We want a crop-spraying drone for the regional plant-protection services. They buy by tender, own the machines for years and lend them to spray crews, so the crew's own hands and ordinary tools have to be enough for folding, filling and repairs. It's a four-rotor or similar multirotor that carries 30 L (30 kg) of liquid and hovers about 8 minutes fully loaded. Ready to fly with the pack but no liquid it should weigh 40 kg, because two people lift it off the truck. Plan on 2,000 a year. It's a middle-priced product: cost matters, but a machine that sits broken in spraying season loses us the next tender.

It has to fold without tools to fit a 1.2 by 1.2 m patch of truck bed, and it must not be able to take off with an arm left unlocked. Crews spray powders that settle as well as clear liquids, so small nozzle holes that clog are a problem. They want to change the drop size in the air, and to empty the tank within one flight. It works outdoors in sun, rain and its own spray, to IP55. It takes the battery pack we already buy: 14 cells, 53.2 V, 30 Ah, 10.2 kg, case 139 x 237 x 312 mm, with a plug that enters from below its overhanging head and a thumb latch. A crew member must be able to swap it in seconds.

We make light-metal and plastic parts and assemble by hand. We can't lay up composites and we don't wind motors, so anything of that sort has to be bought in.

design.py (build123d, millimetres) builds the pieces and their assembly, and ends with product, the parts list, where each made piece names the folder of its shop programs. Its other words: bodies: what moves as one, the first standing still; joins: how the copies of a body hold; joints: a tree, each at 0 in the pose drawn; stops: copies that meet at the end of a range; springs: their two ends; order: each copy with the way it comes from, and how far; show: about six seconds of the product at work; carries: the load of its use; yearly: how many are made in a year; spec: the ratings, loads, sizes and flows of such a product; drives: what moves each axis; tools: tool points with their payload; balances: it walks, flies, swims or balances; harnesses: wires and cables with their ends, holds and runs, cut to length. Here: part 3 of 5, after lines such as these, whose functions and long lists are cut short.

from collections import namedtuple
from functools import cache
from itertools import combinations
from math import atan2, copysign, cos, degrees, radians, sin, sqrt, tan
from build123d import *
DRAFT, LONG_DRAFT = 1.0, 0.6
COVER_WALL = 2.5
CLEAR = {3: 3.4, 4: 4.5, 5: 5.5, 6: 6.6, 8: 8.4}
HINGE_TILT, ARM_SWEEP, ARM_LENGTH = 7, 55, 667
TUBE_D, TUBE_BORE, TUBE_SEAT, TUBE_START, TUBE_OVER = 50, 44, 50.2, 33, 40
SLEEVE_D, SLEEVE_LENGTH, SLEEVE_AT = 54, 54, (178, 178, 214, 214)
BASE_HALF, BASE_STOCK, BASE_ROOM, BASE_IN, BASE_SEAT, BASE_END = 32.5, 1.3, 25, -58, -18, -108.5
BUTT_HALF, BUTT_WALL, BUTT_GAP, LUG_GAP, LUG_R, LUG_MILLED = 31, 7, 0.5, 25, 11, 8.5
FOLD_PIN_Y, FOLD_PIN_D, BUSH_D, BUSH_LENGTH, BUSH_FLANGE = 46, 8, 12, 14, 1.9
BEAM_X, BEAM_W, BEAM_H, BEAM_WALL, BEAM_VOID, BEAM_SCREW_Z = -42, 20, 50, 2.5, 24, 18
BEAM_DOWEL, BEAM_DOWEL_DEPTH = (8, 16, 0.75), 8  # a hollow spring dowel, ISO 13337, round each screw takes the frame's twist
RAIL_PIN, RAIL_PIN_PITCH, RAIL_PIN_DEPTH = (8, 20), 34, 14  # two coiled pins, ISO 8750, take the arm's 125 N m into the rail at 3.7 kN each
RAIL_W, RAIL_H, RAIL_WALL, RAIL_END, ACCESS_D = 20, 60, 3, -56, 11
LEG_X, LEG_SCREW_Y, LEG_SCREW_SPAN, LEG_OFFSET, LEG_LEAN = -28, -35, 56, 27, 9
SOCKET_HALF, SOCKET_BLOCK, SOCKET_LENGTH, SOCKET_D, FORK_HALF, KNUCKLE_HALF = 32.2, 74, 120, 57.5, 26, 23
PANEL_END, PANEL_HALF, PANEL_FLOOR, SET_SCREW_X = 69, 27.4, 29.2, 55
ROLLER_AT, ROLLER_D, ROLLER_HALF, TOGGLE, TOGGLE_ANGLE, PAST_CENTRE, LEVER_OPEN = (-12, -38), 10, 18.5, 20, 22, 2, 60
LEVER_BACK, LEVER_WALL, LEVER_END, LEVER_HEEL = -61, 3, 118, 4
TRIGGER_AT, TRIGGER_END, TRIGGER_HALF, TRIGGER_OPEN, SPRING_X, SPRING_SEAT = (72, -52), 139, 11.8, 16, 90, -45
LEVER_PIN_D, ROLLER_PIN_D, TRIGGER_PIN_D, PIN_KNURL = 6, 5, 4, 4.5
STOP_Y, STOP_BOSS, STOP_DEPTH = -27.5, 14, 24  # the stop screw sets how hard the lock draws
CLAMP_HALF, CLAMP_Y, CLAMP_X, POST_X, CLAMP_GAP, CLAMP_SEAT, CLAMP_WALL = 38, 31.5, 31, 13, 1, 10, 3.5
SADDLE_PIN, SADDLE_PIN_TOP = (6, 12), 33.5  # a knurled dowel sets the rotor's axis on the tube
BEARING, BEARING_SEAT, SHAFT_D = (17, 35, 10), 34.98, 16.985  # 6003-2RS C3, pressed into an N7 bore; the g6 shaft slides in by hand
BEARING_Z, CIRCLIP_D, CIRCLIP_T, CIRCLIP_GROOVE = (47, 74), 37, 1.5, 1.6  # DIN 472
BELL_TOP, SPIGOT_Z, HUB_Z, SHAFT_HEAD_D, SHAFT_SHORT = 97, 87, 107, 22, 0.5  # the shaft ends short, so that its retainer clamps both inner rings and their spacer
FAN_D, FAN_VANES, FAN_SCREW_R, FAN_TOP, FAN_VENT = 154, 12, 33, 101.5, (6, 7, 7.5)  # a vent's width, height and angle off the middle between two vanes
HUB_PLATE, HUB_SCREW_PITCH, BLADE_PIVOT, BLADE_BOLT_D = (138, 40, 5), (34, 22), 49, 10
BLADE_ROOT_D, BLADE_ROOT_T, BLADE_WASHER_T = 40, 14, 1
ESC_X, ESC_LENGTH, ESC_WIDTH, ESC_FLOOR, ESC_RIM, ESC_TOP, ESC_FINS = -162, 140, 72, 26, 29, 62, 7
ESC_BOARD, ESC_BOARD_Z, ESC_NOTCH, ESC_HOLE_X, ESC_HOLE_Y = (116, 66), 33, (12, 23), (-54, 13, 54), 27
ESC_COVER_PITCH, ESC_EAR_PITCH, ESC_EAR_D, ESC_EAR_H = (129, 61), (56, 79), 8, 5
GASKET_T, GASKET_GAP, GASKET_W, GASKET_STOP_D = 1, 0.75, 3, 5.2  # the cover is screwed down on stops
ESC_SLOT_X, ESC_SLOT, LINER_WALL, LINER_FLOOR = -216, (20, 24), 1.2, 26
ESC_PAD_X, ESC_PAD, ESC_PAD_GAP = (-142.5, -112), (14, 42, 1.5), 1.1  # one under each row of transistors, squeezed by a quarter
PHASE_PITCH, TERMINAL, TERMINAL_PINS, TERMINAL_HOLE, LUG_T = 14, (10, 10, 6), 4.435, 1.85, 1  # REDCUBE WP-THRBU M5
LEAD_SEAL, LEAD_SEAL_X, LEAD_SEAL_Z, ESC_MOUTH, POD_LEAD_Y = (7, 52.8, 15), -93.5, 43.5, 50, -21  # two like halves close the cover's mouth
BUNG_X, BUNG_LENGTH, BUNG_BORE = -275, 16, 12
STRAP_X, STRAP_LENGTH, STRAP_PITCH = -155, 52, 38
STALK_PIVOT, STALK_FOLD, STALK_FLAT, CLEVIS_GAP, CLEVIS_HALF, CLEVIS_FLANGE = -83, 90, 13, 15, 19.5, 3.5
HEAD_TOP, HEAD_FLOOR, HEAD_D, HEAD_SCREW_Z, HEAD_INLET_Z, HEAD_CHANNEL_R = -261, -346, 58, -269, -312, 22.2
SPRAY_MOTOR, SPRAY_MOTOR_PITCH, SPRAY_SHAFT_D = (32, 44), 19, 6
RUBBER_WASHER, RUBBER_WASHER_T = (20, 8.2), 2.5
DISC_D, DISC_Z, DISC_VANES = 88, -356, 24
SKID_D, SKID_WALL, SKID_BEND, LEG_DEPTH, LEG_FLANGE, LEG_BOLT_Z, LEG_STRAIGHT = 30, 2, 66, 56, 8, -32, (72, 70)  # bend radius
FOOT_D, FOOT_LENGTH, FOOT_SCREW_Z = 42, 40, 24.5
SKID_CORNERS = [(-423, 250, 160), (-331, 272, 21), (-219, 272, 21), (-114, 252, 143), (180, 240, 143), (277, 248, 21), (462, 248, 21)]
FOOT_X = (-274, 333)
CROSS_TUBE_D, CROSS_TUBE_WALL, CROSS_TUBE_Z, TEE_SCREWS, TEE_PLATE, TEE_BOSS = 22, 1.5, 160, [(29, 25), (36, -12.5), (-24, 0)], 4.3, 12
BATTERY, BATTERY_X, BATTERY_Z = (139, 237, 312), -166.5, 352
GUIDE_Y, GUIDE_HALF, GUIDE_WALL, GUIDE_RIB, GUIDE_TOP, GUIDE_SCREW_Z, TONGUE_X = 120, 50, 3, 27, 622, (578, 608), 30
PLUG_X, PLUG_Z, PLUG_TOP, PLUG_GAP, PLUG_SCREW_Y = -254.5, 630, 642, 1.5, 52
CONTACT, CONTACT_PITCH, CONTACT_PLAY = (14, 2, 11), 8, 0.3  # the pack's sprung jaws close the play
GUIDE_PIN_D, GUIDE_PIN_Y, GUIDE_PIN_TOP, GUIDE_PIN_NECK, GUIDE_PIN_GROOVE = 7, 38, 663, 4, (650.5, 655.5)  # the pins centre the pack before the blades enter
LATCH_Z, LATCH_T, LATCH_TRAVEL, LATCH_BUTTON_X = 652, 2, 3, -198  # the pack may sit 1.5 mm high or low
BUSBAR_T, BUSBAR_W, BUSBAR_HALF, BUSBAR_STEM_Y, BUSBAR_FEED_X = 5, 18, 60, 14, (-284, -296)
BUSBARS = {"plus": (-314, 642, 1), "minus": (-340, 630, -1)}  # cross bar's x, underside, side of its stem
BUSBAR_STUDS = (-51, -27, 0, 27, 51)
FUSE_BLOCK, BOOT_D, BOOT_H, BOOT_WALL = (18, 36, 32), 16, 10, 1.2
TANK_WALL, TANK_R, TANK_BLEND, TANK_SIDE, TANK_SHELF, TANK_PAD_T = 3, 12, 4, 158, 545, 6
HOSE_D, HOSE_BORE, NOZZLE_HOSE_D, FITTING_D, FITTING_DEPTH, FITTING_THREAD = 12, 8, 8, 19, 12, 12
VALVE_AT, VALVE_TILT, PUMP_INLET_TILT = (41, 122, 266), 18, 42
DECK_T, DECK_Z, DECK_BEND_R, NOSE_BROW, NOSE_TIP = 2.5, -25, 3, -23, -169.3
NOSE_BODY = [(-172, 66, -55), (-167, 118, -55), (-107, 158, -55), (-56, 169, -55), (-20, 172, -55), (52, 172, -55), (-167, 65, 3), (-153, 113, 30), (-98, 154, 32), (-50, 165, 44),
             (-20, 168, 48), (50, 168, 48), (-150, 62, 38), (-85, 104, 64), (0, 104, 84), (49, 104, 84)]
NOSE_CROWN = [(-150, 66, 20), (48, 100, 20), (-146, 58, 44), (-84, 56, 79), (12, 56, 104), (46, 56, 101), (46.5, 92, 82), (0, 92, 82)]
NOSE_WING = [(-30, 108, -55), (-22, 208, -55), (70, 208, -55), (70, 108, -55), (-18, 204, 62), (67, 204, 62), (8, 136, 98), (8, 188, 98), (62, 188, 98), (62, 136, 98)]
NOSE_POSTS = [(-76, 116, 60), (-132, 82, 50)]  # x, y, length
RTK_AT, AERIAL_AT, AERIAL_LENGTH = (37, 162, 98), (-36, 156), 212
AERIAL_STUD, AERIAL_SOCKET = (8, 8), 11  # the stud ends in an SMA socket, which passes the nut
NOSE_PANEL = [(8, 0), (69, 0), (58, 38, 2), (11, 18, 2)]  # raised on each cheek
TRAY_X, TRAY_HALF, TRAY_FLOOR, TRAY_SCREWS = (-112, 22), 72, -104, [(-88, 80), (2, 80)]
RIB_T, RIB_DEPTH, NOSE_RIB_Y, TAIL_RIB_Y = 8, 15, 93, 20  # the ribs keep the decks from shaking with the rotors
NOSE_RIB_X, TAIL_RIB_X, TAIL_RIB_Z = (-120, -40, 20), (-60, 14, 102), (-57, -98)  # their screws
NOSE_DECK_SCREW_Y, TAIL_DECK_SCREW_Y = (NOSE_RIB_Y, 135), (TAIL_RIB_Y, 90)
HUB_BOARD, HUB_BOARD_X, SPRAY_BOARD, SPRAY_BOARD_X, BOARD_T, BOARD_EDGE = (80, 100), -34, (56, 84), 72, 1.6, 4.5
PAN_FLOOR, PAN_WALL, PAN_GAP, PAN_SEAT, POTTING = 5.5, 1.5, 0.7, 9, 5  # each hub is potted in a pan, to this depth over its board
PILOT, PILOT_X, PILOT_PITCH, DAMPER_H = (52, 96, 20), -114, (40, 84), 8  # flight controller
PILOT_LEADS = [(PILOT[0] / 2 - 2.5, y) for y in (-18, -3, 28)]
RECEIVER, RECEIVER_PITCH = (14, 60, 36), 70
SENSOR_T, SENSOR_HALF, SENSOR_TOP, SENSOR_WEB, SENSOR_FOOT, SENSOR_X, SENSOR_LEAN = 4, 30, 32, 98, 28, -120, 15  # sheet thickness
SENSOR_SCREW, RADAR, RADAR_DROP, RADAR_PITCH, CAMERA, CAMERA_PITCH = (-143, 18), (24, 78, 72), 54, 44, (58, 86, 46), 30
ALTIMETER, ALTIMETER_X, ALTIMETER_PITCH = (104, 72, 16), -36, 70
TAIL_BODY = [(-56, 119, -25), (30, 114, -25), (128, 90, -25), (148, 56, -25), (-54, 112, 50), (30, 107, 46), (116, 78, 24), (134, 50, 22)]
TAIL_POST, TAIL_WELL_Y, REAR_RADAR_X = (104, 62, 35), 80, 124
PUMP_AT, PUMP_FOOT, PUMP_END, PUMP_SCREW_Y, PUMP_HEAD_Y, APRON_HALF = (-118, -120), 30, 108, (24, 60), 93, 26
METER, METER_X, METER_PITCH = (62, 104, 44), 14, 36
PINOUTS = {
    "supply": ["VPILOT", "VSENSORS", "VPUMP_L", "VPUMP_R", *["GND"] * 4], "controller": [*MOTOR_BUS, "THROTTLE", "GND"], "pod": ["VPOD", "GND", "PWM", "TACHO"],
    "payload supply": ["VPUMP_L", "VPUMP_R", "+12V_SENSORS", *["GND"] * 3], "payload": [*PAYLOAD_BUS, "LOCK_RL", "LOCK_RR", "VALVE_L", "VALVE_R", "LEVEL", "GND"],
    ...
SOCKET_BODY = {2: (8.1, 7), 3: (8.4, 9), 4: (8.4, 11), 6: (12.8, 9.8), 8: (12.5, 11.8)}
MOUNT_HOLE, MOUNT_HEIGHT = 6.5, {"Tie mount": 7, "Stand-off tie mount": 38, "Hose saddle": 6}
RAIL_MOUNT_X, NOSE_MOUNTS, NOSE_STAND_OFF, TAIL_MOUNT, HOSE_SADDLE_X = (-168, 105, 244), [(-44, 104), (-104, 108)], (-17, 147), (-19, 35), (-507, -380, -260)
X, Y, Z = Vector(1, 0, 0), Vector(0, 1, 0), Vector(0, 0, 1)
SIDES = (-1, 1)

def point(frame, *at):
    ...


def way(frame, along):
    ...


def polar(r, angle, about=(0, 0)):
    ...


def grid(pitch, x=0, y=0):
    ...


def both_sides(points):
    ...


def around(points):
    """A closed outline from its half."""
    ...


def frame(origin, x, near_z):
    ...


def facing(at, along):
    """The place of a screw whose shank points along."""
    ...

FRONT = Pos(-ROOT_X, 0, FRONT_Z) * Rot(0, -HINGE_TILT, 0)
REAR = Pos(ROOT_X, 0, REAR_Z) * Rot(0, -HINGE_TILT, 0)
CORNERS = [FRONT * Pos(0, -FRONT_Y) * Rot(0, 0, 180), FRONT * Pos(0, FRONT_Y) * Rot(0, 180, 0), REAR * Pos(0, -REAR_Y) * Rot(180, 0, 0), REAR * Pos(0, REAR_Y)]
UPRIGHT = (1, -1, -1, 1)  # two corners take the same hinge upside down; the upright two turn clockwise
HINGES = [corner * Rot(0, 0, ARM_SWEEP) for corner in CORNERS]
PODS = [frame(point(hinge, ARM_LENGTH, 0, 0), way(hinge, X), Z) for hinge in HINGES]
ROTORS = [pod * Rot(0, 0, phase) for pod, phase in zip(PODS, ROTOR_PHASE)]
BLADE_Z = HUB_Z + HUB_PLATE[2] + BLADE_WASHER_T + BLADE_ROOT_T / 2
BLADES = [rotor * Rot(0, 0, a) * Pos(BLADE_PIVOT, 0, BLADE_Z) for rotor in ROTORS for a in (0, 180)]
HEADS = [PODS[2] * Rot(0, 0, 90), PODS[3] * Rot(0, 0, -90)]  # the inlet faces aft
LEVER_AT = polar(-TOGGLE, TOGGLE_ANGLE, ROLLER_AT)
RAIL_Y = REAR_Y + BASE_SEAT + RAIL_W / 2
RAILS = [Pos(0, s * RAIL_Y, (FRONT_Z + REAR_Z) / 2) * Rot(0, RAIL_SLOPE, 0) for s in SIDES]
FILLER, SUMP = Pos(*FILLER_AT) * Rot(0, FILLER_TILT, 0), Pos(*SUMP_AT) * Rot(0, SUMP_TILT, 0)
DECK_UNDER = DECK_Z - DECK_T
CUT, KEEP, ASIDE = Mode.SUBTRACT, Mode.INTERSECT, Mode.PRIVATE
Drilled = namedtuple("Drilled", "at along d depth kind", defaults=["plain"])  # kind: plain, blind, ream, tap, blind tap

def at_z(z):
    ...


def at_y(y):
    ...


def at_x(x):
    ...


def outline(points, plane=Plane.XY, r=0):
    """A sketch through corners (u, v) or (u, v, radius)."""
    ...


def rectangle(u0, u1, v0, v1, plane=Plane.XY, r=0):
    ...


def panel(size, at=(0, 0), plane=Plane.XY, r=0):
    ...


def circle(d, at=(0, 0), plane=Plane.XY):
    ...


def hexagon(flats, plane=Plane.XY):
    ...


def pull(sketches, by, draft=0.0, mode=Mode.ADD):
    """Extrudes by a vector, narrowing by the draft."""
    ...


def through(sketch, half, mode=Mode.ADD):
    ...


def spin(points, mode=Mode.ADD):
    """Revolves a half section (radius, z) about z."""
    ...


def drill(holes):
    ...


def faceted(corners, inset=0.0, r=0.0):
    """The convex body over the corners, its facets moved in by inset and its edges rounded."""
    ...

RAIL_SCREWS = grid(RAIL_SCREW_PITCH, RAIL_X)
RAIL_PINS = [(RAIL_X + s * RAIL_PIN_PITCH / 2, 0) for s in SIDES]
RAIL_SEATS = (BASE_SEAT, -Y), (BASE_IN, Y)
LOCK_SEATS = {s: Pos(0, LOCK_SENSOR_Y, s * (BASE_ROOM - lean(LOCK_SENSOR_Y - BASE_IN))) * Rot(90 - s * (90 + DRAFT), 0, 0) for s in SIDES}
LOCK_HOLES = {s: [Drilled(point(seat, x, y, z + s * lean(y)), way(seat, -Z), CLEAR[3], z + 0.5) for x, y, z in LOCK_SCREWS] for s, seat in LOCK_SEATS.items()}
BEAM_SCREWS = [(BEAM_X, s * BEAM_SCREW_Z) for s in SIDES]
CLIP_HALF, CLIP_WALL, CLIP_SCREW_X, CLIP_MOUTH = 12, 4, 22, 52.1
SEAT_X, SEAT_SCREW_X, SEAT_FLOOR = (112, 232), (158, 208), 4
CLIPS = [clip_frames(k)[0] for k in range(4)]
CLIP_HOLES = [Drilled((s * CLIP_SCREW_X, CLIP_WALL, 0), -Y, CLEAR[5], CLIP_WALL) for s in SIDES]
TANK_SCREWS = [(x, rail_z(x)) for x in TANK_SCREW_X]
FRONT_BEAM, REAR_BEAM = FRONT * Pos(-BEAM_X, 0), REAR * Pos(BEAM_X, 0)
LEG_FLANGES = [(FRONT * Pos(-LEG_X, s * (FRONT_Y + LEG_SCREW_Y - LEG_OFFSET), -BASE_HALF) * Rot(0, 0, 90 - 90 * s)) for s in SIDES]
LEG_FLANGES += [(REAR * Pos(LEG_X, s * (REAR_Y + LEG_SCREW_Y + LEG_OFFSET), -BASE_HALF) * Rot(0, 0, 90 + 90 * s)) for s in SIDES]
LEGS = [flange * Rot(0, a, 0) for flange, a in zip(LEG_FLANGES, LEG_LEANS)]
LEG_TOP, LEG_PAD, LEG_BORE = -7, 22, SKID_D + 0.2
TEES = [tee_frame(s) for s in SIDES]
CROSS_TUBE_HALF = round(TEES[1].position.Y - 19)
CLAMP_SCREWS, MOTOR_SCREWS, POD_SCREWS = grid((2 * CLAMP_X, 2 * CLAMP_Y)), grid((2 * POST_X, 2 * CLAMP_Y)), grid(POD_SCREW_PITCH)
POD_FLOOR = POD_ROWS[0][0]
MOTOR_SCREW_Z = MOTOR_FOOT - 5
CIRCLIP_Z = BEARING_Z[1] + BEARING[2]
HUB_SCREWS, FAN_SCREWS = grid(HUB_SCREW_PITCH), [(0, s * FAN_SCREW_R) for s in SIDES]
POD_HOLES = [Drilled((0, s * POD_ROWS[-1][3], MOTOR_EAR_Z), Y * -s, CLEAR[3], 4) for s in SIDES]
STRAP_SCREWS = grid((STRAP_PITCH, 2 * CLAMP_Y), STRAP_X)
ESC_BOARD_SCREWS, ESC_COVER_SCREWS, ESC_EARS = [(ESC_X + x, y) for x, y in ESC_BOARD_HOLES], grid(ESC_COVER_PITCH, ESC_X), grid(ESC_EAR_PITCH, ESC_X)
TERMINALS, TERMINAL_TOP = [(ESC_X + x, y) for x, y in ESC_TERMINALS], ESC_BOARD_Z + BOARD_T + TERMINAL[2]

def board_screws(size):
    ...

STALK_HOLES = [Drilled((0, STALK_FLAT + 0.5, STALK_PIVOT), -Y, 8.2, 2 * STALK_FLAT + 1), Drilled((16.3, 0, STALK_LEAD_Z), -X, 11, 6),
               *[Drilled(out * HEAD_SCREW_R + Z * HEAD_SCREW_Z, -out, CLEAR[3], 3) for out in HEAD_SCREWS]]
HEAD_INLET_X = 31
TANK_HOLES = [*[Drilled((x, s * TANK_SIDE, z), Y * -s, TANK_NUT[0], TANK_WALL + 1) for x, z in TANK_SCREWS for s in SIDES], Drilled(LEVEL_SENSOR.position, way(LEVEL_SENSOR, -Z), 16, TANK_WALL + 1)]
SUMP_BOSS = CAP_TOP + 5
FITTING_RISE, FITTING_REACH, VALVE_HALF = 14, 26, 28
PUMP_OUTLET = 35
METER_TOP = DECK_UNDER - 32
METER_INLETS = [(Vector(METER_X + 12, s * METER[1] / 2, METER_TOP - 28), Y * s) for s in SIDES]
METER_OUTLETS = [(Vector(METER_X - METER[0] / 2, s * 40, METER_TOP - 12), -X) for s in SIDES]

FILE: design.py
def make_flow_meter():
    with BuildPart() as meter:
        pull(panel(METER, (METER_X, 0), at_z(METER_TOP), 4), Z * -METER[2])
        fillet(meter.edges().group_by(Axis.Z)[0], 3)
        pull(panel((METER_PITCH + 14, 30), (METER_X, 0), at_z(METER_TOP), 6), Z * (DECK_UNDER - METER_TOP))
        drill([Drilled(at, -out, HOSE_BORE, 47 if out.X else 16) for at, out in METER_INLETS + METER_OUTLETS])
        drill([Drilled((METER_X + 12, s * 40, METER_TOP - 10), -Z, HOSE_BORE - 1, 20) for s in SIDES] + [Drilled((METER_X + s * METER_PITCH / 2, 0, DECK_UNDER), -Z, 4, 10) for s in SIDES])
    return meter.part


PUMPS = [REAR * Pos(PUMP_AT[0], 0, PUMP_AT[1]) * Rot(90 - 90 * s, 0, 0) for s in SIDES]
SUMP_TEE = SUMP * Pos(0, 0, SUMP_BOSS)
VALVES = [Pos(VALVE_AT[0], s * VALVE_AT[1], VALVE_AT[2]) * Rot(0, -VALVE_TILT, 0) for s in SIDES]
PUMP_ELBOWS = [Location(Plane(point(pump, 0, PUMP_END, 0), way(Rot(0, -PUMP_INLET_TILT, 0), -X), Y * s)) for pump, s in zip(PUMPS, SIDES)]
HEAD_ELBOWS = [head * Location(Plane((HEAD_INLET_X, 0, HEAD_INLET_Z), Z, X)) for head in HEADS]
SPRAY_VALVES = [Location(Plane(point(pump, PUMP_OUTLET, PUMP_HEAD_Y, 0), way(REAR, Z), way(REAR, X))) for pump in PUMPS]


def make_hose(start, leave, end, arrive, ease):
    with BuildPart() as hose:
        with BuildLine() as path:
            Line(start - leave * FITTING_DEPTH, start + leave)
            Bezier(start + leave, start + leave * ease, end - arrive * ease, end - arrive)
            Line(end - arrive, end + arrive * FITTING_DEPTH)
        with BuildSketch(Plane(start - leave * FITTING_DEPTH, z_dir=leave)):
            Circle(HOSE_D / 2)
            Circle(HOSE_BORE / 2, mode=CUT)
        sweep(path=path.line)
    return hose.part


def make_sump_hose(side):
    valve = VALVES[SIDES.index(side)]
    return make_hose(point(SUMP_TEE, 0, side * FITTING_REACH, FITTING_RISE), Y * side, point(valve, -VALVE_HALF, 0, 0), way(valve, X), 62)


def make_pump_hose():
    elbow = VALVES[1].inverse() * PUMP_ELBOWS[1]
    return make_hose(X * VALVE_HALF, X, point(elbow, FITTING_REACH, 0, FITTING_RISE), way(elbow, -X), 40)


# ---------------------------------------------------------------- battery and its socket
BLADE_CONTACTS, GUIDE_PINS = [(PLUG_X, (k - 3.5) * CONTACT_PITCH) for k in range(8)], both_sides([(PLUG_X, GUIDE_PIN_Y)])


def make_battery_latch(travel=0):
    """The pack's own sprung slide, which drops into the grooves of both guide pins."""
    tip, top = PLUG_X + GUIDE_PIN_NECK / 2, BATTERY_Z + BATTERY[2]
    with BuildPart() as latch:
        pull(outline(around([(tip + 10, GUIDE_PIN_Y - 5), (tip, GUIDE_PIN_Y - 5), (tip, GUIDE_PIN_Y + 5), (tip + 22 + travel, GUIDE_PIN_Y + 5), (LATCH_BUTTON_X + 4 + travel, 15)]), at_z(LATCH_Z)), Z * LATCH_T)
        pull(rectangle(LATCH_BUTTON_X - 4, LATCH_BUTTON_X + 4 + travel, -15, 15, at_z(LATCH_Z), 3), Z * (top + 16 - LATCH_Z))
    return latch.part


def make_battery():
    top = BATTERY_Z + BATTERY[2]
    with BuildPart() as battery:
        pull(panel(BATTERY, (BATTERY_X, 0), at_z(BATTERY_Z), 10), Z * BATTERY[2])
        pull(rectangle(PLUG_X - 11, BATTERY_X, -46, 46, at_z(top), 4), Z * (PLUG_TOP + PLUG_GAP - top))
        mouth, slot = at_z(PLUG_TOP + PLUG_GAP), [size + 2 * CONTACT_PLAY for size in CONTACT]
        pull([panel(slot, p, mouth) for p in BLADE_CONTACTS], Z * (CONTACT[2] + 2), mode=CUT)
        pull([circle(GUIDE_PIN_D + CONTACT_PLAY, p, mouth) for p in GUIDE_PINS], Z * (top - PLUG_TOP), mode=CUT)
        pull([panel([size + 2 for size in slot], p, mouth) for p in BLADE_CONTACTS] + [circle(GUIDE_PIN_D + 2.5, p, mouth) for p in GUIDE_PINS], Z * 2, 30, CUT)  # lead-ins
        add(make_battery_latch(LATCH_TRAVEL), mode=CUT)
        pull([panel((5, 12), (BATTERY_X + i * TONGUE_X, s * BATTERY[1] / 2), at_z(BATTERY_Z)) for i in SIDES for s in SIDES], Z * BATTERY[2], mode=CUT)
        pull([panel((13, 20), (BATTERY_X + i * TONGUE_X, s * BATTERY[1] / 2), at_z(BATTERY_Z)) for i in SIDES for s in SIDES], Z * 12, 20, CUT)
        for s in SIDES:  # cooling grooves
            pull([panel((170, 3), (0, BATTERY_Z + z), at_x(BATTERY_X + s * BATTERY[0] / 2)) for z in range(22, 120, 16)], X * -s * 1.2, mode=CUT)
        through(outline([(-70, top), (-62, top + 34, 10), (62, top + 34, 10), (70, top), (56, top), (52, top + 23, 5), (-52, top + 23, 5), (-56, top)], at_x(BATTERY_X)), 11)
        pull(circle(16, (BATTERY_X + 42, 0), at_z(top)), Z * 2)  # power button
    return battery.part


def make_battery_socket():
    with BuildPart() as socket:
        pull(panel((22, 90), (PLUG_X, 0), at_z(PLUG_Z), 3), Z * (PLUG_TOP - PLUG_Z))
        pull(panel((16, 2 * PLUG_SCREW_Y + 14), (PLUG_X, 0), at_z(PLUG_Z), 5), Z * 4)
        pull([panel(CONTACT, p, at_z(PLUG_TOP)) for p in BLADE_CONTACTS], Z * CONTACT[2])
        chamfer(socket.edges().group_by(Axis.Z)[-1], 0.6)
        r, neck, (low, high) = GUIDE_PIN_D / 2, GUIDE_PIN_NECK / 2, GUIDE_PIN_GROOVE
        pin = spin([(0, PLUG_TOP), (r, PLUG_TOP), (r, low - 1), (neck, low), (neck, high), (r, high), (r, high + 1.5), (1.2, GUIDE_PIN_TOP), (0, GUIDE_PIN_TOP)], ASIDE)
        with Locations(*GUIDE_PINS):
            add(pin)
        pull(rectangle(PLUG_X - 22, PLUG_X, -26, 26, at_z(PLUG_Z)), Z * 10)
        for _, z, side in BUSBARS.values():
            pull(rectangle(BUSBAR_FEED_X[1] - 6, PLUG_X - 16, side * 3, side * 25, at_z(z)), Z * -10)
        drill([Drilled((x, side * BUSBAR_STEM_Y, z), -Z, 5, 10) for _, z, side in BUSBARS.values() for x in BUSBAR_FEED_X] + [Drilled((PLUG_X, s * PLUG_SCREW_Y, PLUG_Z), Z, CLEAR[4], 4) for s in SIDES])
    return socket.part


BEAM_TOP = Plane(FRONT_BEAM).offset(BEAM_H / 2)


def make_socket_seat():
    """A wedge that stands the socket upright on the tilted cross member."""
    with BuildPart() as seat:
        pull(panel((17, 2 * PLUG_SCREW_Y + 14), (PLUG_X, 0), at_z(PLUG_Z), 5), Z * -6, DRAFT)
        pull([circle(CLEAR[4] + 0.3, (PLUG_X, s * PLUG_SCREW_Y), at_z(PLUG_Z - 6)) for s in SIDES], Z * 6, DRAFT, CUT)
        split(bisect_by=BEAM_TOP, keep=Keep.TOP)
    return seat.part


def busbar_holes(pole):
    return [Drilled((BUSBARS[pole][0], y, BUSBAR_T), -Z, 5, BUSBAR_T, "tap") for y in BUSBAR_STUDS]


def busbar_blank(pole):
    x, _, side = BUSBARS[pole]
    half, y = BUSBAR_W / 2, side * BUSBAR_STEM_Y
    with BuildPart() as bar:
        pull(outline([(x - half, -BUSBAR_HALF), (x + half, -BUSBAR_HALF), (x + half, y - half), (BUSBAR_FEED_X[0] + 7, y - half), (BUSBAR_FEED_X[0] + 7, y + half), (x + half, y + half), (x + half, BUSBAR_HALF), (x - half, BUSBAR_HALF)], r=2), Z * BUSBAR_T)
        pull([circle(CLEAR[5], (feed, y)) for feed in BUSBAR_FEED_X], Z * BUSBAR_T, mode=CUT)
    return bar.part


def make_busbar(pole):
    with BuildPart() as bar:
        add(busbar_blank(pole))
        drill(busbar_holes(pole))
    return bar.part


def lug(pole, stud):
    """The frame of a ring terminal on a busbar; its lead leaves along x."""
    x, z, side = BUSBARS[pole]
    out = Vector(side * (abs(stud) < BUSBAR_STUDS[-1]), copysign(1, stud)) if stud else -X
    return frame((x, stud, z + BUSBAR_T), out, Z)


def make_fuse_block():
    """Its inlet is the floor of the screw's well, so that no thin wire lies ahead of its fuses."""
    with BuildPart() as block:
        pull(panel(FUSE_BLOCK, r=3), Z * FUSE_BLOCK[2])
        pull([circle(7.5, p, at_z(FUSE_BLOCK[2])) for p in grid((8.5, 25))], Z * 2, 10)  # the fuses' caps
        drill([Drilled(Z * FUSE_BLOCK[2], -Z, 12, FUSE_BLOCK[2] - LUG_T), Drilled(Z * LUG_T, -Z, CLEAR[5], LUG_T)])
    return block.part


def make_terminal_boot():
    with BuildPart() as boot:
        for r, height, mode in ((BOOT_D / 2, BOOT_H, Mode.ADD), (BOOT_D / 2 - BOOT_WALL, BOOT_H - BOOT_WALL, CUT)):
            pull(outline(around([(-r, r, r - 2), (11, r - 1)])), Z * height, mode=mode)
    return boot.part


def make_screw_cap():
    with BuildPart() as cap:
        spin([(4.6, 0), (5.8, 0), (5.8, 4, 2), (0, 4), (0, 3), (4.6, 3, 1)])
    return cap.part


# ---------------------------------------------------------------- nose and tail
CLINCH_HOLE = 5.4
NOSE_DECK_SCREWS = both_sides([(-BEAM_X, y) for y in NOSE_DECK_SCREW_Y])
TAIL_DECK_SCREWS = both_sides([(BEAM_X, y) for y in TAIL_DECK_SCREW_Y])
HUB_FEET = [(x + HUB_BOARD_X, y) for x, y in board_screws(HUB_BOARD)]
SPRAY_FEET = [(x + SPRAY_BOARD_X, y) for x, y in board_screws(SPRAY_BOARD)]
DAMPERS = grid(PILOT_PITCH, PILOT_X)
CLINCH_NUTS = both_sides([*TRAY_SCREWS, SENSOR_SCREW])
SENSOR_WAY, REAR_WAY, REAR_WAY_D = (-58, 61.5), (9, 128), 38  # cable holes in the nose deck
NOSE_RIB_SCREWS, TAIL_RIB_SCREWS = both_sides([(x, NOSE_RIB_Y) for x in NOSE_RIB_X]), both_sides([(x, TAIL_RIB_Y) for x in TAIL_RIB_X])


def make_nose_deck():
    with BuildPart() as deck:
        pull(outline(around([(-163, 63), (-157, 112), (-101, 151), (-54, 163), (-26, 165), (52, 165)]), r=4), Z * DECK_T)
        holes = [(CLEAR[4], NOSE_DECK_SCREWS + NOSE_RIB_SCREWS + both_sides(NOSE_POSTS)), (CLEAR[3], DAMPERS + HUB_FEET), (CLINCH_HOLE, CLINCH_NUTS), (CLEAR[AERIAL_STUD[0]], both_sides([AERIAL_AT])),
                 (MOUNT_HOLE, both_sides([*NOSE_MOUNTS, NOSE_STAND_OFF])), (REAR_WAY_D, both_sides([REAR_WAY]))]
        pull([circle(d, p) for d, places in holes for p in places], Z * DECK_T, mode=CUT)
        pull([panel((30, 16), p, r=7) for p in both_sides([SENSOR_WAY])], Z * DECK_T, mode=CUT)
    return deck.part


def pan_section(size, grow, z):
    return panel((size[0] + 2 * grow, size[1] + 2 * grow), plane=at_z(z), r=3 + grow)


PAN_RIM = PAN_SEAT + BOARD_T + POTTING + 1


@cache
def make_pan(size):
    """Stands on four feet, whose pegs carry the board."""
    feet = board_screws(size)
    with BuildPart() as pan:
        pull(pan_section(size, PAN_GAP + PAN_WALL, PAN_RIM), Z * (PAN_FLOOR - PAN_WALL - PAN_RIM), DRAFT)
        pull(pan_section(size, PAN_GAP, PAN_RIM), Z * (PAN_FLOOR - PAN_RIM), DRAFT, CUT)
        for height in (0, PAN_SEAT):
            pull([circle(5.8, p, at_z(PAN_FLOOR - 1)) for p in feet], Z * (height - PAN_FLOOR + 1), DRAFT)
        pull([circle(3, p, at_z(PAN_SEAT)) for p in feet], Z * 2.5, DRAFT)
        pull([circle(2.4, p) for p in feet], Z * (PAN_SEAT - 1.5), LONG_DRAFT, CUT)
    return pan.part


def make_potting(size, sockets):
    with BuildPart() as potting:
        pull(pan_section(size, PAN_GAP, PAN_RIM - 1), Z * (PAN_FLOOR - PAN_RIM + 1))
        add(make_pan(size), mode=CUT)
        pull(pan_section(size, 0, PAN_SEAT), Z * BOARD_T, mode=CUT)
        pull([panel(SOCKET_BODY[len(PINOUTS[use])], plane=Plane(Pos(*at, PAN_SEAT) * Rot(0, 0, turn))) for use, at, turn in sockets.values()], Z * PAN_RIM, mode=CUT)
    return potting.part


def well(x, y, z, grow):
    """A screw's well, from its seat up through the roof."""
    return Pos(x, y, z + COVER_WALL - grow) * Solid.make_cone(5.5 + grow, 7 + grow, 70)

@cache
def nose_body(wall):
    with BuildPart() as body:
        add([faceted(both_sides(NOSE_BODY), wall), faceted(both_sides(NOSE_CROWN), wall), *[faceted([(x, s * y, z) for x, y, z in NOSE_WING], wall) for s in SIDES]])
        pull(rectangle(27 - wall, 120, -64 - wall, 64 + wall, at_z(110), 8 + wall), Z * -170, DRAFT, CUT)  # bay for the battery's head
        add([well(x, y, DECK_Z + length, wall) for x, y, length in both_sides(NOSE_POSTS)], mode=CUT)
    return body.part


def make_nose_shell():
    with BuildPart() as shell:
        add(nose_body(0))
        toe, heel, top = (Vector(NOSE_BODY[k]) for k in (1, 2, 7))
        cheek = Plane(toe, heel - toe, (heel - toe).cross(top - toe))
        raised = pull(outline(NOSE_PANEL, cheek.offset(1)), cheek.z_dir * -2, 30, ASIDE)
        add([raised, raised.mirror(Plane.XZ)])
        add(nose_body(COVER_WALL), mode=CUT)
        through(outline([(-180, -60), (-180, -52), (-165, -52), (-56, -32), (-42, -32), (-30, BASE_HALF + 2, 4), (54, BASE_HALF + 2), (61, 44), (80, 44), (80, -60)], Plane.XZ), 220, CUT)  # the rim, and the openings to the hinges
        through(outline([(-116, -53), (-64, NOSE_BROW), (64, NOSE_BROW), (116, -53)], at_x(-168)), 14, CUT)  # brow over the radar
        pull(rectangle(-9, 9, NOSE_BROW, NOSE_BROW + 1.6, at_x(NOSE_TIP)), X)  # gate pad
        through(outline([(-27.4, 30), (-27, 43.5, 1), (27, 43.5, 1), (27.4, 30)], at_x(26)), 8, CUT)  # the socket's terminals pass here
        pull([circle(CLEAR[4], p, at_z(DECK_Z + p[2])) for p in both_sides(NOSE_POSTS)], Z * 3, mode=CUT)
        pull([circle(10.5, p, at_z(RTK_AT[2] - 4)) for p in both_sides([RTK_AT])], Z * 5, mode=CUT)
    return shell.part


ALTIMETER_SCREWS = [(ALTIMETER_X + s * ALTIMETER_PITCH / 2, 0) for s in SIDES]
CAMERA_WAY = (-96, -22)


@cache
def tray_body(wall):
    with BuildPart() as body:
        pull(rectangle(TRAY_X[0] + wall, TRAY_X[1] - wall, wall - TRAY_HALF, TRAY_HALF - wall, at_z(DECK_UNDER), 16 - wall), Z * (TRAY_FLOOR + wall - DECK_UNDER), 3)
        fillet(body.edges().group_by(Axis.Z)[0], 6 - wall)
    return body.part


NOSE_TRAY_HOLES = [Drilled((TRAY_X[0] + 2, 0, -80), X, 12, 5)]


@cache
def nose_tray_moulding():
    with BuildPart() as tray:
        add(tray_body(0))
        pull([panel((16, 22), (x, y * 0.95), at_z(DECK_UNDER), 5) for x, y in both_sides(TRAY_SCREWS)], Z * -3, DRAFT)
        pull(panel((2, 10), (TRAY_X[1] - 0.7, 0), at_z(DECK_UNDER)), Z * -3, LONG_DRAFT)  # gate pad
        add(tray_body(COVER_WALL), mode=CUT)
        pull([circle(CLEAR[4], p, at_z(DECK_UNDER)) for p in both_sides(TRAY_SCREWS)], Z * -3, mode=CUT)
        pull([circle(d, p, at_z(TRAY_FLOOR)) for d, p in [(11, CAMERA_WAY), (14, (ALTIMETER_X, 0)), *[(CLEAR[3], p) for p in ALTIMETER_SCREWS]]], Z * 3, mode=CUT)
    return tray.part


def make_nose_tray():
    with BuildPart() as tray:
        add(nose_tray_moulding())
        drill(NOSE_TRAY_HOLES)
    return tray.part


def strip(line, thickness, radius):
    """The side view of a bent sheet that lies to the left of a line (x, z), all of whose bends turn left."""
    points = [Vector(*p) for p in line]
    lefts = [Z.cross(b - a).normalized() for a, b in zip(points, points[1:])]
    inner = [p + (a + b) * thickness / (1 + a.dot(b)) for p, a, b in zip(points, [lefts[0], *lefts], [*lefts, lefts[-1]])]
    bent = [0, *[1] * (len(line) - 2), 0]
    return outline([(p.X, p.Y, k * (radius + thickness)) for p, k in zip(points, bent)] + [(p.X, p.Y, k * radius) for p, k in zip(inner, bent)][::-1], Plane.XZ)


SENSOR_KNEE = polar(SENSOR_WEB, -90 - SENSOR_LEAN, (SENSOR_X, DECK_UNDER))
SENSOR_LINE = [polar(SENSOR_FOOT, 180 - HINGE_TILT, SENSOR_KNEE), SENSOR_KNEE, (SENSOR_X, DECK_UNDER), (SENSOR_X - SENSOR_TOP, DECK_UNDER)]
RADAR_SEAT = Pos(SENSOR_X, 0, DECK_UNDER) * Rot(0, SENSOR_LEAN, 0) * Pos(-SENSOR_T, 0, -RADAR_DROP)
CAMERA_SEAT = Pos(SENSOR_KNEE[0], 0, SENSOR_KNEE[1]) * Rot(0, HINGE_TILT, 0) * Pos(8 - SENSOR_FOOT, 0, 0)
SENSOR_HOLES = [*[Drilled((x, y, DECK_UNDER), -Z, CLEAR[4], SENSOR_T) for x, y in both_sides([SENSOR_SCREW])],
                *[Drilled(point(RADAR_SEAT, SENSOR_T, y, 0), way(RADAR_SEAT, -X), d, SENSOR_T) for y, d in ((-RADAR_PITCH / 2, CLEAR[3]), (0, 12), (RADAR_PITCH / 2, CLEAR[3]))],
                *[Drilled(point(CAMERA_SEAT, 0, s * CAMERA_PITCH / 2, 0), way(CAMERA_SEAT, Z), CLEAR[3], SENSOR_T) for s in SIDES]]


def make_sensor_bracket():
    with BuildPart() as bracket:
        through(strip(SENSOR_LINE, SENSOR_T, SENSOR_T), SENSOR_HALF)
        drill(SENSOR_HOLES)
    return bracket.part


def make_front_radar():
    with BuildPart() as radar:
        pull(panel(RADAR[1:], plane=Plane.YZ, r=6), X * -RADAR[0])
        chamfer(radar.edges().group_by(Axis.X)[0], 3)
        drill([Drilled((0, s * RADAR_PITCH / 2, 0), -X, 3, 8) for s in SIDES])
    return radar.part


def make_camera():
    depth, width, height = CAMERA
    z = -4 - height / 2
    with BuildPart() as camera:
        pull(panel((width, height), (0, z), at_x(-12), 20), X * depth)
        fillet(camera.edges().group_by(Axis.X)[0] + camera.edges().group_by(Axis.X)[-1], 5)
        pull(panel((14, CAMERA_PITCH + 12), r=3), Z * -6)
        pull(circle(24, (0, z), at_x(-12)), X * -5, 10)
        pull([circle(20, (s * 26, z), at_x(-12)) for s in SIDES], X * 4, 40, CUT)  # lamps
        pull(circle(15, (0, z), at_x(-17)), X * 2, 30, CUT)
        drill([Drilled((0, s * CAMERA_PITCH / 2, 0), -Z, 3, 8) for s in SIDES])
    return camera.part


def make_hung_radar(size, holes):
    with BuildPart() as radar:
        pull(panel(size, r=6), Z * -size[2])
        chamfer(radar.edges().group_by(Axis.Z)[0], 3)
        drill([Drilled((x, y, 0), -Z, 3, 8) for x, y in holes])
    return radar.part


def make_ground_radar():
    return make_hung_radar(ALTIMETER, [(s * ALTIMETER_PITCH / 2, 0) for s in SIDES])


def make_rear_radar():
    return make_hung_radar(REAR_RADAR, REAR_RADAR_SCREWS)


def make_flight_controller():
    with BuildPart() as case:
        pull(panel(PILOT, r=4), Z * PILOT[2])
        pull([panel((1.6, PILOT[1] - 14), (x, 0), at_z(PILOT[2])) for x in range(-20, 21, 5)], Z * 5)
        pull([circle(6.3, (0, 11), at_y(-PILOT[1] / 2 - 3))], Y * (PILOT[1] + 6))  # SMA sockets
        pull([panel((5, 8), p, at_z(PILOT[2]), 2) for p in PILOT_LEADS], Z * 3)  # its leads are moulded in
        drill([Drilled((x, y, 0), Z, 3, 7) for x, y in grid(PILOT_PITCH)])
    return case.part


def make_damper():
    with BuildPart() as damper:
        spin([(1.5, 0), (5, 0), (5, 1.5), (4, DAMPER_H / 2), (5, DAMPER_H - 1.5), (5, DAMPER_H), (1.5, DAMPER_H), (1.5, DAMPER_H + 5), (0, DAMPER_H + 5), (0, 4.5), (1.5, 4.5)])
    return damper.part


def make_receiver():
    with BuildPart() as receiver:
        pull(rectangle(-RECEIVER[1] / 2, RECEIVER[1] / 2, -5, RECEIVER[2] - 5, Plane.YZ, 3), X * -RECEIVER[0])
        through(circle(6.3, (-RECEIVER[0] / 2, 20), Plane.XZ), RECEIVER[1] / 2 + 3)  # SMA sockets
        pull(panel((RECEIVER_PITCH + 9, 9), plane=Plane.YZ, r=3), X * -2)
        drill([Drilled((0, s * RECEIVER_PITCH / 2, 0), -X, CLEAR[3], 2) for s in SIDES])
    return receiver.part


def make_rtk_antenna():
    with BuildPart() as antenna:
        spin([(0, -10), (5, -10), (5, 0), (18, 0), (17, 27, 3), (0, 27)])
    return antenna.part


def make_aerial():
    whip = Plane(Pos(0, 0, -14) * Rot(0, HINGE_TILT, 0) * Rot(90, 0, 0))
    with BuildPart() as aerial:
        r, top = AERIAL_STUD[0] / 2, AERIAL_STUD[1]
        spin([(0, AERIAL_SOCKET), (3.15, AERIAL_SOCKET), (3.15, top), (r, top), (r, 0), (7.5, 0), (7.5, -17, 2), (0, -17)])
        revolve(outline([(0, 0), (6.5, 0), (6.5, -62), (5.5, -64), (5, 14 - AERIAL_LENGTH, 4), (0, 14 - AERIAL_LENGTH)], whip), Axis(whip.origin, whip.y_dir))
    return aerial.part


APRON_X = PUMP_AT[0] + PUMP_FOOT
TAIL_LINE = [(144, DECK_Z), (APRON_X, DECK_Z), (APRON_X, PUMP_AT[1] - 16)]
TAIL_PLAN = around([(APRON_X, APRON_HALF), (-54, APRON_HALF, 5), (-54, 112, 3), (-30, 112, 3), (-30, 45, 5), (-9, 45, 5), (-9, 32, 5), (34, 32, 10), (34, 112, 4), (126, 89, 4), (TAIL_LINE[0][0], 56, 4)])
TAIL_APRON = [(DECK_Z, APRON_HALF), (PUMP_AT[1] + 16, APRON_HALF, 6), (PUMP_AT[1] + 12, 72, 5), (PUMP_AT[1] - 16, 72, 5)]  # z, y
APRON_SCREWS = both_sides([(APRON_X, TAIL_RIB_Y, z) for z in TAIL_RIB_Z])
METER_SCREWS = [(METER_X + s * METER_PITCH / 2, 0) for s in SIDES]
REAR_RADAR, REAR_RADAR_SCREWS = (30, 150, 34), [(0, -30), (0, 30)]
TAIL_HOLES = [*[Drilled((p[0], p[1], DECK_Z), -Z, d, DECK_T) for d, places in ((CLEAR[4], TAIL_DECK_SCREWS + TAIL_RIB_SCREWS + METER_SCREWS + both_sides([TAIL_POST])),
                (CLEAR[3], SPRAY_FEET + [(REAR_RADAR_X, y) for _, y in REAR_RADAR_SCREWS]), (12, [(METER_X, 0), (REAR_RADAR_X, 0)]), (MOUNT_HOLE, both_sides([TAIL_MOUNT]))) for p in places],
              *[Drilled(p, X, CLEAR[4], DECK_T) for p in APRON_SCREWS + both_sides([(APRON_X, y, PUMP_AT[1]) for y in PUMP_SCREW_Y])]]


def make_tail_deck():
    with BuildPart() as deck:
        pull(outline(TAIL_PLAN, at_z(DECK_Z)), Z * -10)
        pull(outline([(y, z, *r) for z, y, *r in around(TAIL_APRON)], at_x(APRON_X)), X * 10)
        through(strip(TAIL_LINE, DECK_T, DECK_BEND_R), 130, KEEP)
        drill(TAIL_HOLES)
    return deck.part


RIB_UNDER, RIB_KNEE = DECK_UNDER - RIB_DEPTH, APRON_X + DECK_T
# A rib as it lies on the plate: outline, its bolt to the cross member, the deck's screws, the apron's screws
NOSE_RIB = [(-128, DECK_UNDER), (52, DECK_UNDER), (52, RIB_UNDER), (0, RIB_UNDER), (-128, RIB_UNDER + 6)], -BEAM_X, NOSE_RIB_X, ()
TAIL_RIB = ([(RIB_KNEE, DECK_UNDER, 4), (108, DECK_UNDER), (108, RIB_UNDER + 6), (0, RIB_UNDER), (RIB_KNEE + RIB_DEPTH, RIB_UNDER, 8), (RIB_KNEE + 9, -106), (RIB_KNEE, -106)], BEAM_X, TAIL_RIB_X, TAIL_RIB_Z)


def rib_holes(rib):
    _, bolt, deck, apron = rib
    return [Drilled((bolt, DECK_UNDER, RIB_T / 2), -Y, CLEAR[4], RIB_DEPTH), *[Drilled((x, DECK_UNDER, RIB_T / 2), -Y, 4, RIB_DEPTH, "tap") for x in deck],
            *[Drilled((RIB_KNEE, z, RIB_T / 2), X, 4, RIB_DEPTH, "tap") for z in apron]]


def rib_blank(rib):
    with BuildPart() as blank:
        pull(outline(rib[0], r=1.5), Z * RIB_T)
    return blank.part


def make_rib(rib):
    with BuildPart() as drilled:
        add(rib_blank(rib))
        drill(rib_holes(rib))
    return drilled.part


TAIL_WELLS = both_sides([(BEAM_X, TAIL_WELL_Y, BEAM_H / 2), (*TAIL_POST[:2], DECK_Z + TAIL_POST[2])])


@cache
def tail_body(wall):
    with BuildPart() as body:
        add(faceted(both_sides(TAIL_BODY), wall))
        add([well(*p, wall) for p in TAIL_WELLS], mode=CUT)
    return body.part


def make_tail_cover():
    with BuildPart() as cover:
        add(tail_body(0))
        add(tail_body(COVER_WALL), mode=CUT)
        through(outline([(-60, -30), (-60, BEAM_H / 2), (-30, BEAM_H / 2), (-29, BASE_HALF + 2, 3), (32, BASE_HALF + 2, 4), (42, DECK_Z + 3), (160, DECK_Z + 3), (160, -30)], Plane.XZ), 130, CUT)
        pull([circle(CLEAR[4], p, at_z(p[2])) for p in TAIL_WELLS], Z * 3, mode=CUT)
    return cover.part


# ---------------------------------------------------------------- standard parts
CAP_HEAD = {3: (5.5, 2.5), 4: (7, 3), 5: (8.5, 4), 6: (10, 5), 8: (13, 6)}  # ISO 4762: head, key
BUTTON_HEAD = {3: (5.7, 2), 4: (7.6, 2.5), 5: (9.5, 3), 6: (10.5, 4)}  # ISO 7380
LOCK_NUT = {4: (7, 3.2, 5), 5: (8, 4.7, 6.2), 6: (10, 5.2, 7), 8: (13, 6.8, 9.2)}  # ISO 10511: flats, hexagon, height
SHOULDER = {6: (10, 4.5, 3, 5, 9.5), 8: (13, 5.5, 4, 6, 11), 10: (16, 3.5, 5, 8, 10.5)}  # ISO 7379, the largest with a low head: head, its height, key, thread, its length


@cache
def make_screw(standard, d, length):
    r = d / 2
    with BuildPart() as screw:
        if standard == "TAPPING":
            spin([(0, -length), (0.1 * d, -length), (r, 0.8 * d - length), (r, 0), (0.95 * d, 0), (0.95 * d, 0.48 * d), (0.63 * d, 0.83 * d), (0, 0.83 * d)])
            pull([panel(size, plane=at_z(0.4 * d)) for size in ((d, 0.2 * d), (0.2 * d, d))], Z * d, mode=CUT)
        else:
            head, key = (BUTTON_HEAD if standard == "ISO7380" else CAP_HEAD)[d]
            top = {"ISO4762": [(head / 2, 0), (head / 2, 0.9 * d), (0.45 * head, d), (0, d)], "ISO4026": [(0, 0)],
                   "ISO7380": [(head / 2, 0), (head / 2, 0.08 * d), (0.45 * head, 0.22 * d), (0.2 * head + 0.2 * d, 0.5 * d), (0, 0.55 * d)]}[standard]
            spin([(0, -length), (0.77 * r, -length), (r, 0.12 * d - length), (r, 0), *top])
            pull(hexagon(r if standard == "ISO4026" else key, at_z(top[-1][1])), Z * -(0.4 if standard == "ISO7380" else 0.55) * d, mode=CUT)
    return screw.part


def make_shoulder_screw(d, length):
    head, height, key, thread, tail = SHOULDER[d]
    with BuildPart() as screw:
        spin([(0, height), (head / 2, height, 0.6), (head / 2, 0), (d / 2 - 0.015, 0), (d / 2 - 0.015, -length), (thread / 2, -length), (thread / 2, -length - tail), (0, -length - tail)])
        pull(hexagon(key, at_z(height)), Z * -0.6 * height, mode=CUT)
    return screw.part


def make_nut(d, flats, height, top=0):
    with BuildPart() as nut:
        pull(hexagon(flats), Z * height)
        if top:
            pull(circle(0.94 * flats, plane=at_z(height)), Z * (top - height), 18)
        drill([Drilled((0, 0, 0), Z, d, max(top, height))])
    return nut.part


def make_knurled_pin(d, length):
    r, c = d / 2, d / 10
    with BuildPart() as pin:
        spin([(0, 0), (r - c, 0), (r, c), (r, length - PIN_KNURL), (r + 0.04, length - PIN_KNURL + c), (r + 0.04, length - c), (r - c, length), (0, length)])
    return pin.part


def make_spring_pin(d, length, wall=None):
    r, bore = d / 2 + 0.02, d / 2 - (wall or 0.18 * d)
    with BuildPart() as pin:
        spin([(bore, 0), (r - 0.4, 0), (r, 1.5), (r, length - 1.5), (r - 0.4, length), (bore, length)])
    return pin.part


def make_o_ring(bore, cord):
    with BuildPart() as ring:
        Torus((bore + cord) / 2, cord / 2)
    return ring.part


def make_rivet_nut(hole, head, height):
    """M5, with a closed end."""
    with BuildPart() as nut:
        spin([(2.5, height), (head / 2, height), (head / 2, 0), (hole / 2, 0), (hole / 2, -13, 0.8), (0, -13), (0, -11.5), (2.5, -11.5)])
    return nut.part


def make_deck_grommet():
    r = REAR_WAY_D / 2
    with BuildPart() as grommet:
        spin([(r - 2, -2, 1.5), (r + 3, -2, 1), (r + 3, 0), (r, 0), (r, DECK_T), (r + 3, DECK_T), (r + 3, DECK_T + 2, 1), (r - 2, DECK_T + 2, 1.5)])
    return grommet.part


def make_tie_mount(name):
    """The bundle lies along x; the tie passes under the bridge."""
    height = MOUNT_HEIGHT[name]
    with BuildPart() as mount:
        pull(panel((12, 10), r=1), Z * height)
        through(rectangle(-4, 4, height - 4.5, height - 1.5, Plane.XZ), 6, CUT)
        if name == "Hose saddle":
            pull(panel((25, 16), plane=at_z(1.2), r=2), Z * -3)
            through(circle(TUBE_D, (0, -TUBE_D / 2), Plane.YZ), 15, CUT)
        else:  # barbed stem
            r = MOUNT_HOLE / 2 - 0.1
            spin([(0, -8), (2, -8), (r + 0.6, -3.1), (r, -3.1), (r, 0), (8, 0), (8, 1.2), (0, 1.2)])
            pull(panel((2.6, 10)), Z * -8, mode=CUT)
    return mount.part


def make_clinch_nut():
    with BuildPart() as nut:
        spin([(2, -0.9), (CLINCH_HOLE / 2, -0.9), (CLINCH_HOLE / 2, 0), (3.95, 0), (3.95, 2), (2, 2)])
    return nut.part


# ---------------------------------------------------------------- where each copy sits
def each(frames, *places):
    return [f * p for f in frames for p in places or [Pos()]]


def down(points, z):
    return [Pos(p[0], p[1], z) for p in points]


def up(points, z):
    return [Pos(p[0], p[1], z) * Rot(180, 0, 0) for p in points]


def into(holes):
    return [facing(h.at, h.along) for h in holes]


HERE = [Pos()]
PINS = [hinge * Pos(0, FOLD_PIN_Y) * Rot(90 - 90 * s, 0, 0) for hinge, s in zip(HINGES, UPRIGHT)]
SENSORS = [corner * LOCK_SEATS[s] for corner, s in zip(CORNERS, UPRIGHT)]
RAIL_INNER = RAIL_Y - RAIL_W / 2 + RAIL_WALL
HUB_TOP = 2 * BLADE_Z - HUB_Z
PANS = [FRONT * Pos(HUB_BOARD_X, 0, DECK_Z), REAR * Pos(SPRAY_BOARD_X, 0, DECK_Z)]
PILOT_SEAT = FRONT * Pos(PILOT_X, 0, DECK_Z + DAMPER_H)
RECEIVER_SEAT = FRONT_BEAM * Pos(-BEAM_W / 2, 0, -BEAM_SCREW_Z)
STALK_WASHER_Y = CLEVIS_HALF + 0.1
SPRING = dict(wire=0.6, outer=5.6, active_coils=7, free_length=17, fitted_length=SPRING_SEAT - LEVER_BACK - LEVER_WALL)

PLACES = {
    "Front cross member": [FRONT_BEAM], "Rear cross member": [REAR_BEAM], "Left rail": RAILS[:1], "Right rail": RAILS[1:], "Hinge base": CORNERS,
    "Cross member screw": each(CORNERS, *[facing((x, BASE_SEAT, z), -Y) for x, z in BEAM_SCREWS]),
    "Cross member dowel": each(CORNERS, *[facing((x, BASE_IN - BEAM_DOWEL_DEPTH, z), -Y) for x, z in BEAM_SCREWS]),
    "Rail screw": each(CORNERS[:2], *[facing((x, BASE_IN - RAIL_WALL, z), Y) for x, z in RAIL_SCREWS]) + each(CORNERS[2:], *[facing((x, BASE_SEAT + RAIL_WALL, z), -Y) for x, z in RAIL_SCREWS]),
    "Rail pin": [corner * facing((x, y, z), along) * Pos(0, 0, -RAIL_PIN_DEPTH) for k, corner in enumerate(CORNERS) for y, along in [RAIL_SEATS[k < 2]] for x, z in RAIL_PINS],
    "Lock sensor": SENSORS, "Lock sensor screw": [corner * p * Pos(0, 0, 0.05) for corner, s in zip(CORNERS, UPRIGHT) for p in into(LOCK_HOLES[s])],
    "Front arm clip": CLIPS[:2], "Rear arm clip": CLIPS[2:], "Clip screw": each(CLIPS, *into(CLIP_HOLES)),
    "Rail nut": [p for k in range(2) for p in each(CLIPS[k::2], *[facing(X * s * CLIP_SCREW_X, -Y) for s in SIDES]) + [RAILS[k] * Pos(x, 0, RAIL_H / 2) for x in SEAT_SCREW_X]],
    "Tank seat": RAILS, "Tank seat screw": each(RAILS, *[Pos(x, 0, RAIL_H / 2 + SEAT_FLOOR) for x in SEAT_SCREW_X]), "Tank pad": each(RAILS, Pos(0, 0, (RAIL_H + TANK_PAD_T) / 2)),
    "Battery guide": [Pos(BATTERY_X, s * GUIDE_Y) * Rot(0, 0, 90 - 90 * s) for s in SIDES],
    "Guide screw": [facing((BATTERY_X, s * RAIL_INNER, z), Y * -s) for s in SIDES for z in GUIDE_SCREW_Z],

    "Front left leg socket": LEGS[:1], "Front right leg socket": LEGS[1:2], "Rear leg socket": LEGS[2:],
    "Leg socket screw": each(LEG_FLANGES, *up([(s * LEG_SCREW_SPAN / 2, LEG_OFFSET) for s in SIDES], -LEG_FLANGE)),
    "Left skid": HERE, "Right skid": HERE, "Leg bolt": each(LEGS, facing((0, LEG_PAD, LEG_BOLT_Z), -Y)), "Leg nut": each(LEGS, facing((0, -LEG_PAD, LEG_BOLT_Z), Y)),
    "Foot": (FEET := [Pos(x, s * SKID_CORNERS[k][1], FOOT_D / 2) * Rot(0, 0, 90 - 90 * s) for x, k in zip(FOOT_X, (1, 5)) for s in SIDES]),
    "Foot washer": each(FEET, *[facing((0, 6 * s, FOOT_SCREW_Z), Y * -s) for s in SIDES]), "Foot screw": each(FEET, facing((0, 6.8, FOOT_SCREW_Z), -Y)), "Foot nut": each(FEET, facing((0, -6.8, FOOT_SCREW_Z), Y)),
    "Cross tube": [Pos(TEES[1].position.X, CROSS_TUBE_HALF, CROSS_TUBE_Z) * Rot(90, 0, 0)], "Tee clamp A": TEES, "Tee clamp B": TEES,
    "Tee screw": each(TEES, *[facing((x, TEE_PLATE, z), -Y) for x, z in TEE_SCREWS]),

    "Arm socket": HINGES, "Fold bush": each(PINS, *[facing(Z * s * KNUCKLE_HALF, Z * -s) for s in SIDES]), "Fold pin": each(PINS, Pos(0, 0, BASE_HALF)), "Fold nut": each(PINS, facing(Z * -BASE_HALF, Z)),
    "Stop screw": each(HINGES, facing((-BUTT_GAP, STOP_Y, 0), X)), "Lock lever": HINGES, "Lever pin": each(HINGES, Pos(*LEVER_AT, -32.5)), "Lock roller": each(HINGES, Pos(*ROLLER_AT)), "Roller pin": each(HINGES, Pos(*ROLLER_AT, -25)),
    "Trigger": HINGES, "Trigger pin": each(HINGES, Pos(*TRIGGER_AT, -17.5)), "Trigger spring": each(HINGES, facing((SPRING_X, SPRING_SEAT, 0), Y)),
    "Left arm tube": PODS[0::2], "Right arm tube": PODS[1::2], "Tube screw": each(HINGES, *[facing((SET_SCREW_X, 0, s * 32), Z * -s) for s in SIDES]),
    "Arm sleeve": [hinge * Pos(at - SLEEVE_LENGTH / 2, 0) * Rot(0, 90, 0) for hinge, at in zip(HINGES, SLEEVE_AT)],

    "Motor saddle": PODS, "Saddle pin": each(PODS, Pos(0, 0, SADDLE_PIN_TOP - SADDLE_PIN[1])), "Saddle cap": PODS, "Saddle screw": each(PODS, *up(CLAMP_SCREWS, -CLAMP_SEAT)), "Motor screw": each(PODS, *up(MOTOR_SCREWS, MOTOR_SCREW_Z)),
    "Motor base": PODS, "Motor stator": PODS, "Bearing outer ring": each(PODS, *[Pos(0, 0, z) for z in BEARING_Z]), "Bearing inner ring": each(PODS, *[Pos(0, 0, z) for z in BEARING_Z]),
    **dict.fromkeys(["Bearing spacer", "Inner spacer"], each(PODS, Pos(0, 0, BEARING_Z[0] + BEARING[2]))), "Circlip": each(PODS, Pos(0, 0, CIRCLIP_Z + CIRCLIP_GROOVE - CIRCLIP_T)),
    "Motor rotor ring": ROTORS, "Motor bell": ROTORS, "Motor shaft": ROTORS, "Shaft retainer": each(ROTORS, Pos(0, 0, BEARING_Z[0] - 2)), "Retainer screw": each(ROTORS, facing(Z * (BEARING_Z[0] - 2), Z)),
    "Motor cover": ROTORS, "Motor cover screw": each(ROTORS, *down(FAN_SCREWS, FAN_TOP)),
    "Lower hub plate": each(ROTORS, Pos(0, 0, HUB_Z)), "Upper hub plate": each(ROTORS, Pos(0, 0, HUB_TOP - HUB_PLATE[2])), "Hub screw": each(ROTORS, *down(HUB_SCREWS, HUB_Z + HUB_PLATE[2])),
    "Propeller blade CW": BLADES[:2] + BLADES[6:], "Propeller blade CCW": BLADES[2:6],
    "Friction washer": each(BLADES, Pos(0, 0, -BLADE_ROOT_T / 2 - BLADE_WASHER_T), Pos(0, 0, BLADE_ROOT_T / 2)),
    "Pivot bolt": each(BLADES, Pos(0, 0, HUB_TOP - BLADE_Z)), "Pivot nut": each(BLADES, facing(Z * (HUB_Z - BLADE_Z), Z)),
    "Pod cover": PODS, "Pod screw": each(PODS, *up(POD_SCREWS, POD_FLOOR - CLEVIS_FLANGE)), "Collar screw": each(PODS, *[p * Pos(0, 0, -0.12) for p in into(POD_HOLES)]), "Lamp": each(PODS[:2], Pos(0, 0, POD_FLOOR)),
    "Controller tray": PODS, "Controller strap": each(PODS, Pos(STRAP_X, 0)), "Strap screw": each(PODS, *up(STRAP_SCREWS, -CLAMP_SEAT)),
    "Cable bung": each(PODS, Pos(BUNG_X, 0) * Rot(0, 90, 0)), "Slot liner": each(PODS, Pos(ESC_SLOT_X, 0)),
    "Thermal pad": each(PODS, *[Pos(x, 0, ESC_BOARD_Z - (ESC_PAD[2] + ESC_PAD_GAP) / 2) for x in ESC_PAD_X]), "Motor controller board": each(PODS, Pos(ESC_X, 0, ESC_BOARD_Z)),
    "Controller board screw": each(PODS, *down(ESC_BOARD_SCREWS, ESC_BOARD_Z + BOARD_T)), "Board terminal": each(PODS, *down(TERMINALS, ESC_BOARD_Z + BOARD_T)), "Lug screw": each(PODS, *down(TERMINALS, TERMINAL_TOP + LUG_T)),
    "Controller gasket": each(PODS, Pos(ESC_X, 0, ESC_RIM)), "Lead seal": each(PODS, *[Pos(LEAD_SEAL_X, 0, LEAD_SEAL_Z) * Rot(0, a, 0) for a in (0, 180)]),
    "Controller cover": each(PODS, Pos(0, 0, GASKET_GAP)), "Controller cover screw": each(PODS, *up(ESC_COVER_SCREWS, ESC_FLOOR), *down(ESC_EARS, ESC_RIM + GASKET_GAP + ESC_EAR_H)),

    "Stalk clevis": PODS[2:], "Stalk": PODS[2:], "Stalk bolt": each(PODS[2:], facing((0, STALK_WASHER_Y + 2, STALK_PIVOT), -Y)), "Stalk nut": each(PODS[2:], facing((0, -STALK_WASHER_Y - 2, STALK_PIVOT), Y)),
    "Stalk washer": each(PODS[2:], *[facing((0, s * STALK_WASHER_Y, STALK_PIVOT), Y * -s) for s in SIDES]),
    "Stalk friction washer": each(PODS[2:], *[facing((0, s * (STALK_FLAT + CLEVIS_GAP - RUBBER_WASHER_T) / 2, STALK_PIVOT), Y * -s) for s in SIDES]),
    "Spray housing": HEADS, "Spray housing screw": each(PODS[2:], *into(STALK_HOLES[2:])), "Spray motor": each(HEADS, Pos(0, 0, HEAD_FLOOR + 3)), "Spray motor rotor": each(HEADS, Pos(0, 0, HEAD_FLOOR + 3)),
    "Spray motor screw": each(HEADS, *up([(0, s * SPRAY_MOTOR_PITCH / 2) for s in SIDES], HEAD_FLOOR)),
    "Spray disc": each(HEADS, Pos(0, 0, DISC_Z)), "Disc washer": each(HEADS, Pos(0, 0, DISC_Z - 0.8)), "Disc screw": each(HEADS, facing(Z * (DISC_Z - 0.8), Z)),

    "Tank": HERE, "Tank insert": [facing(h.at, h.along) for h in TANK_HOLES[:4]], "Tank bush": [facing((x, s * RAIL_INNER, z), Y * -s) for x, z in TANK_SCREWS for s in SIDES],
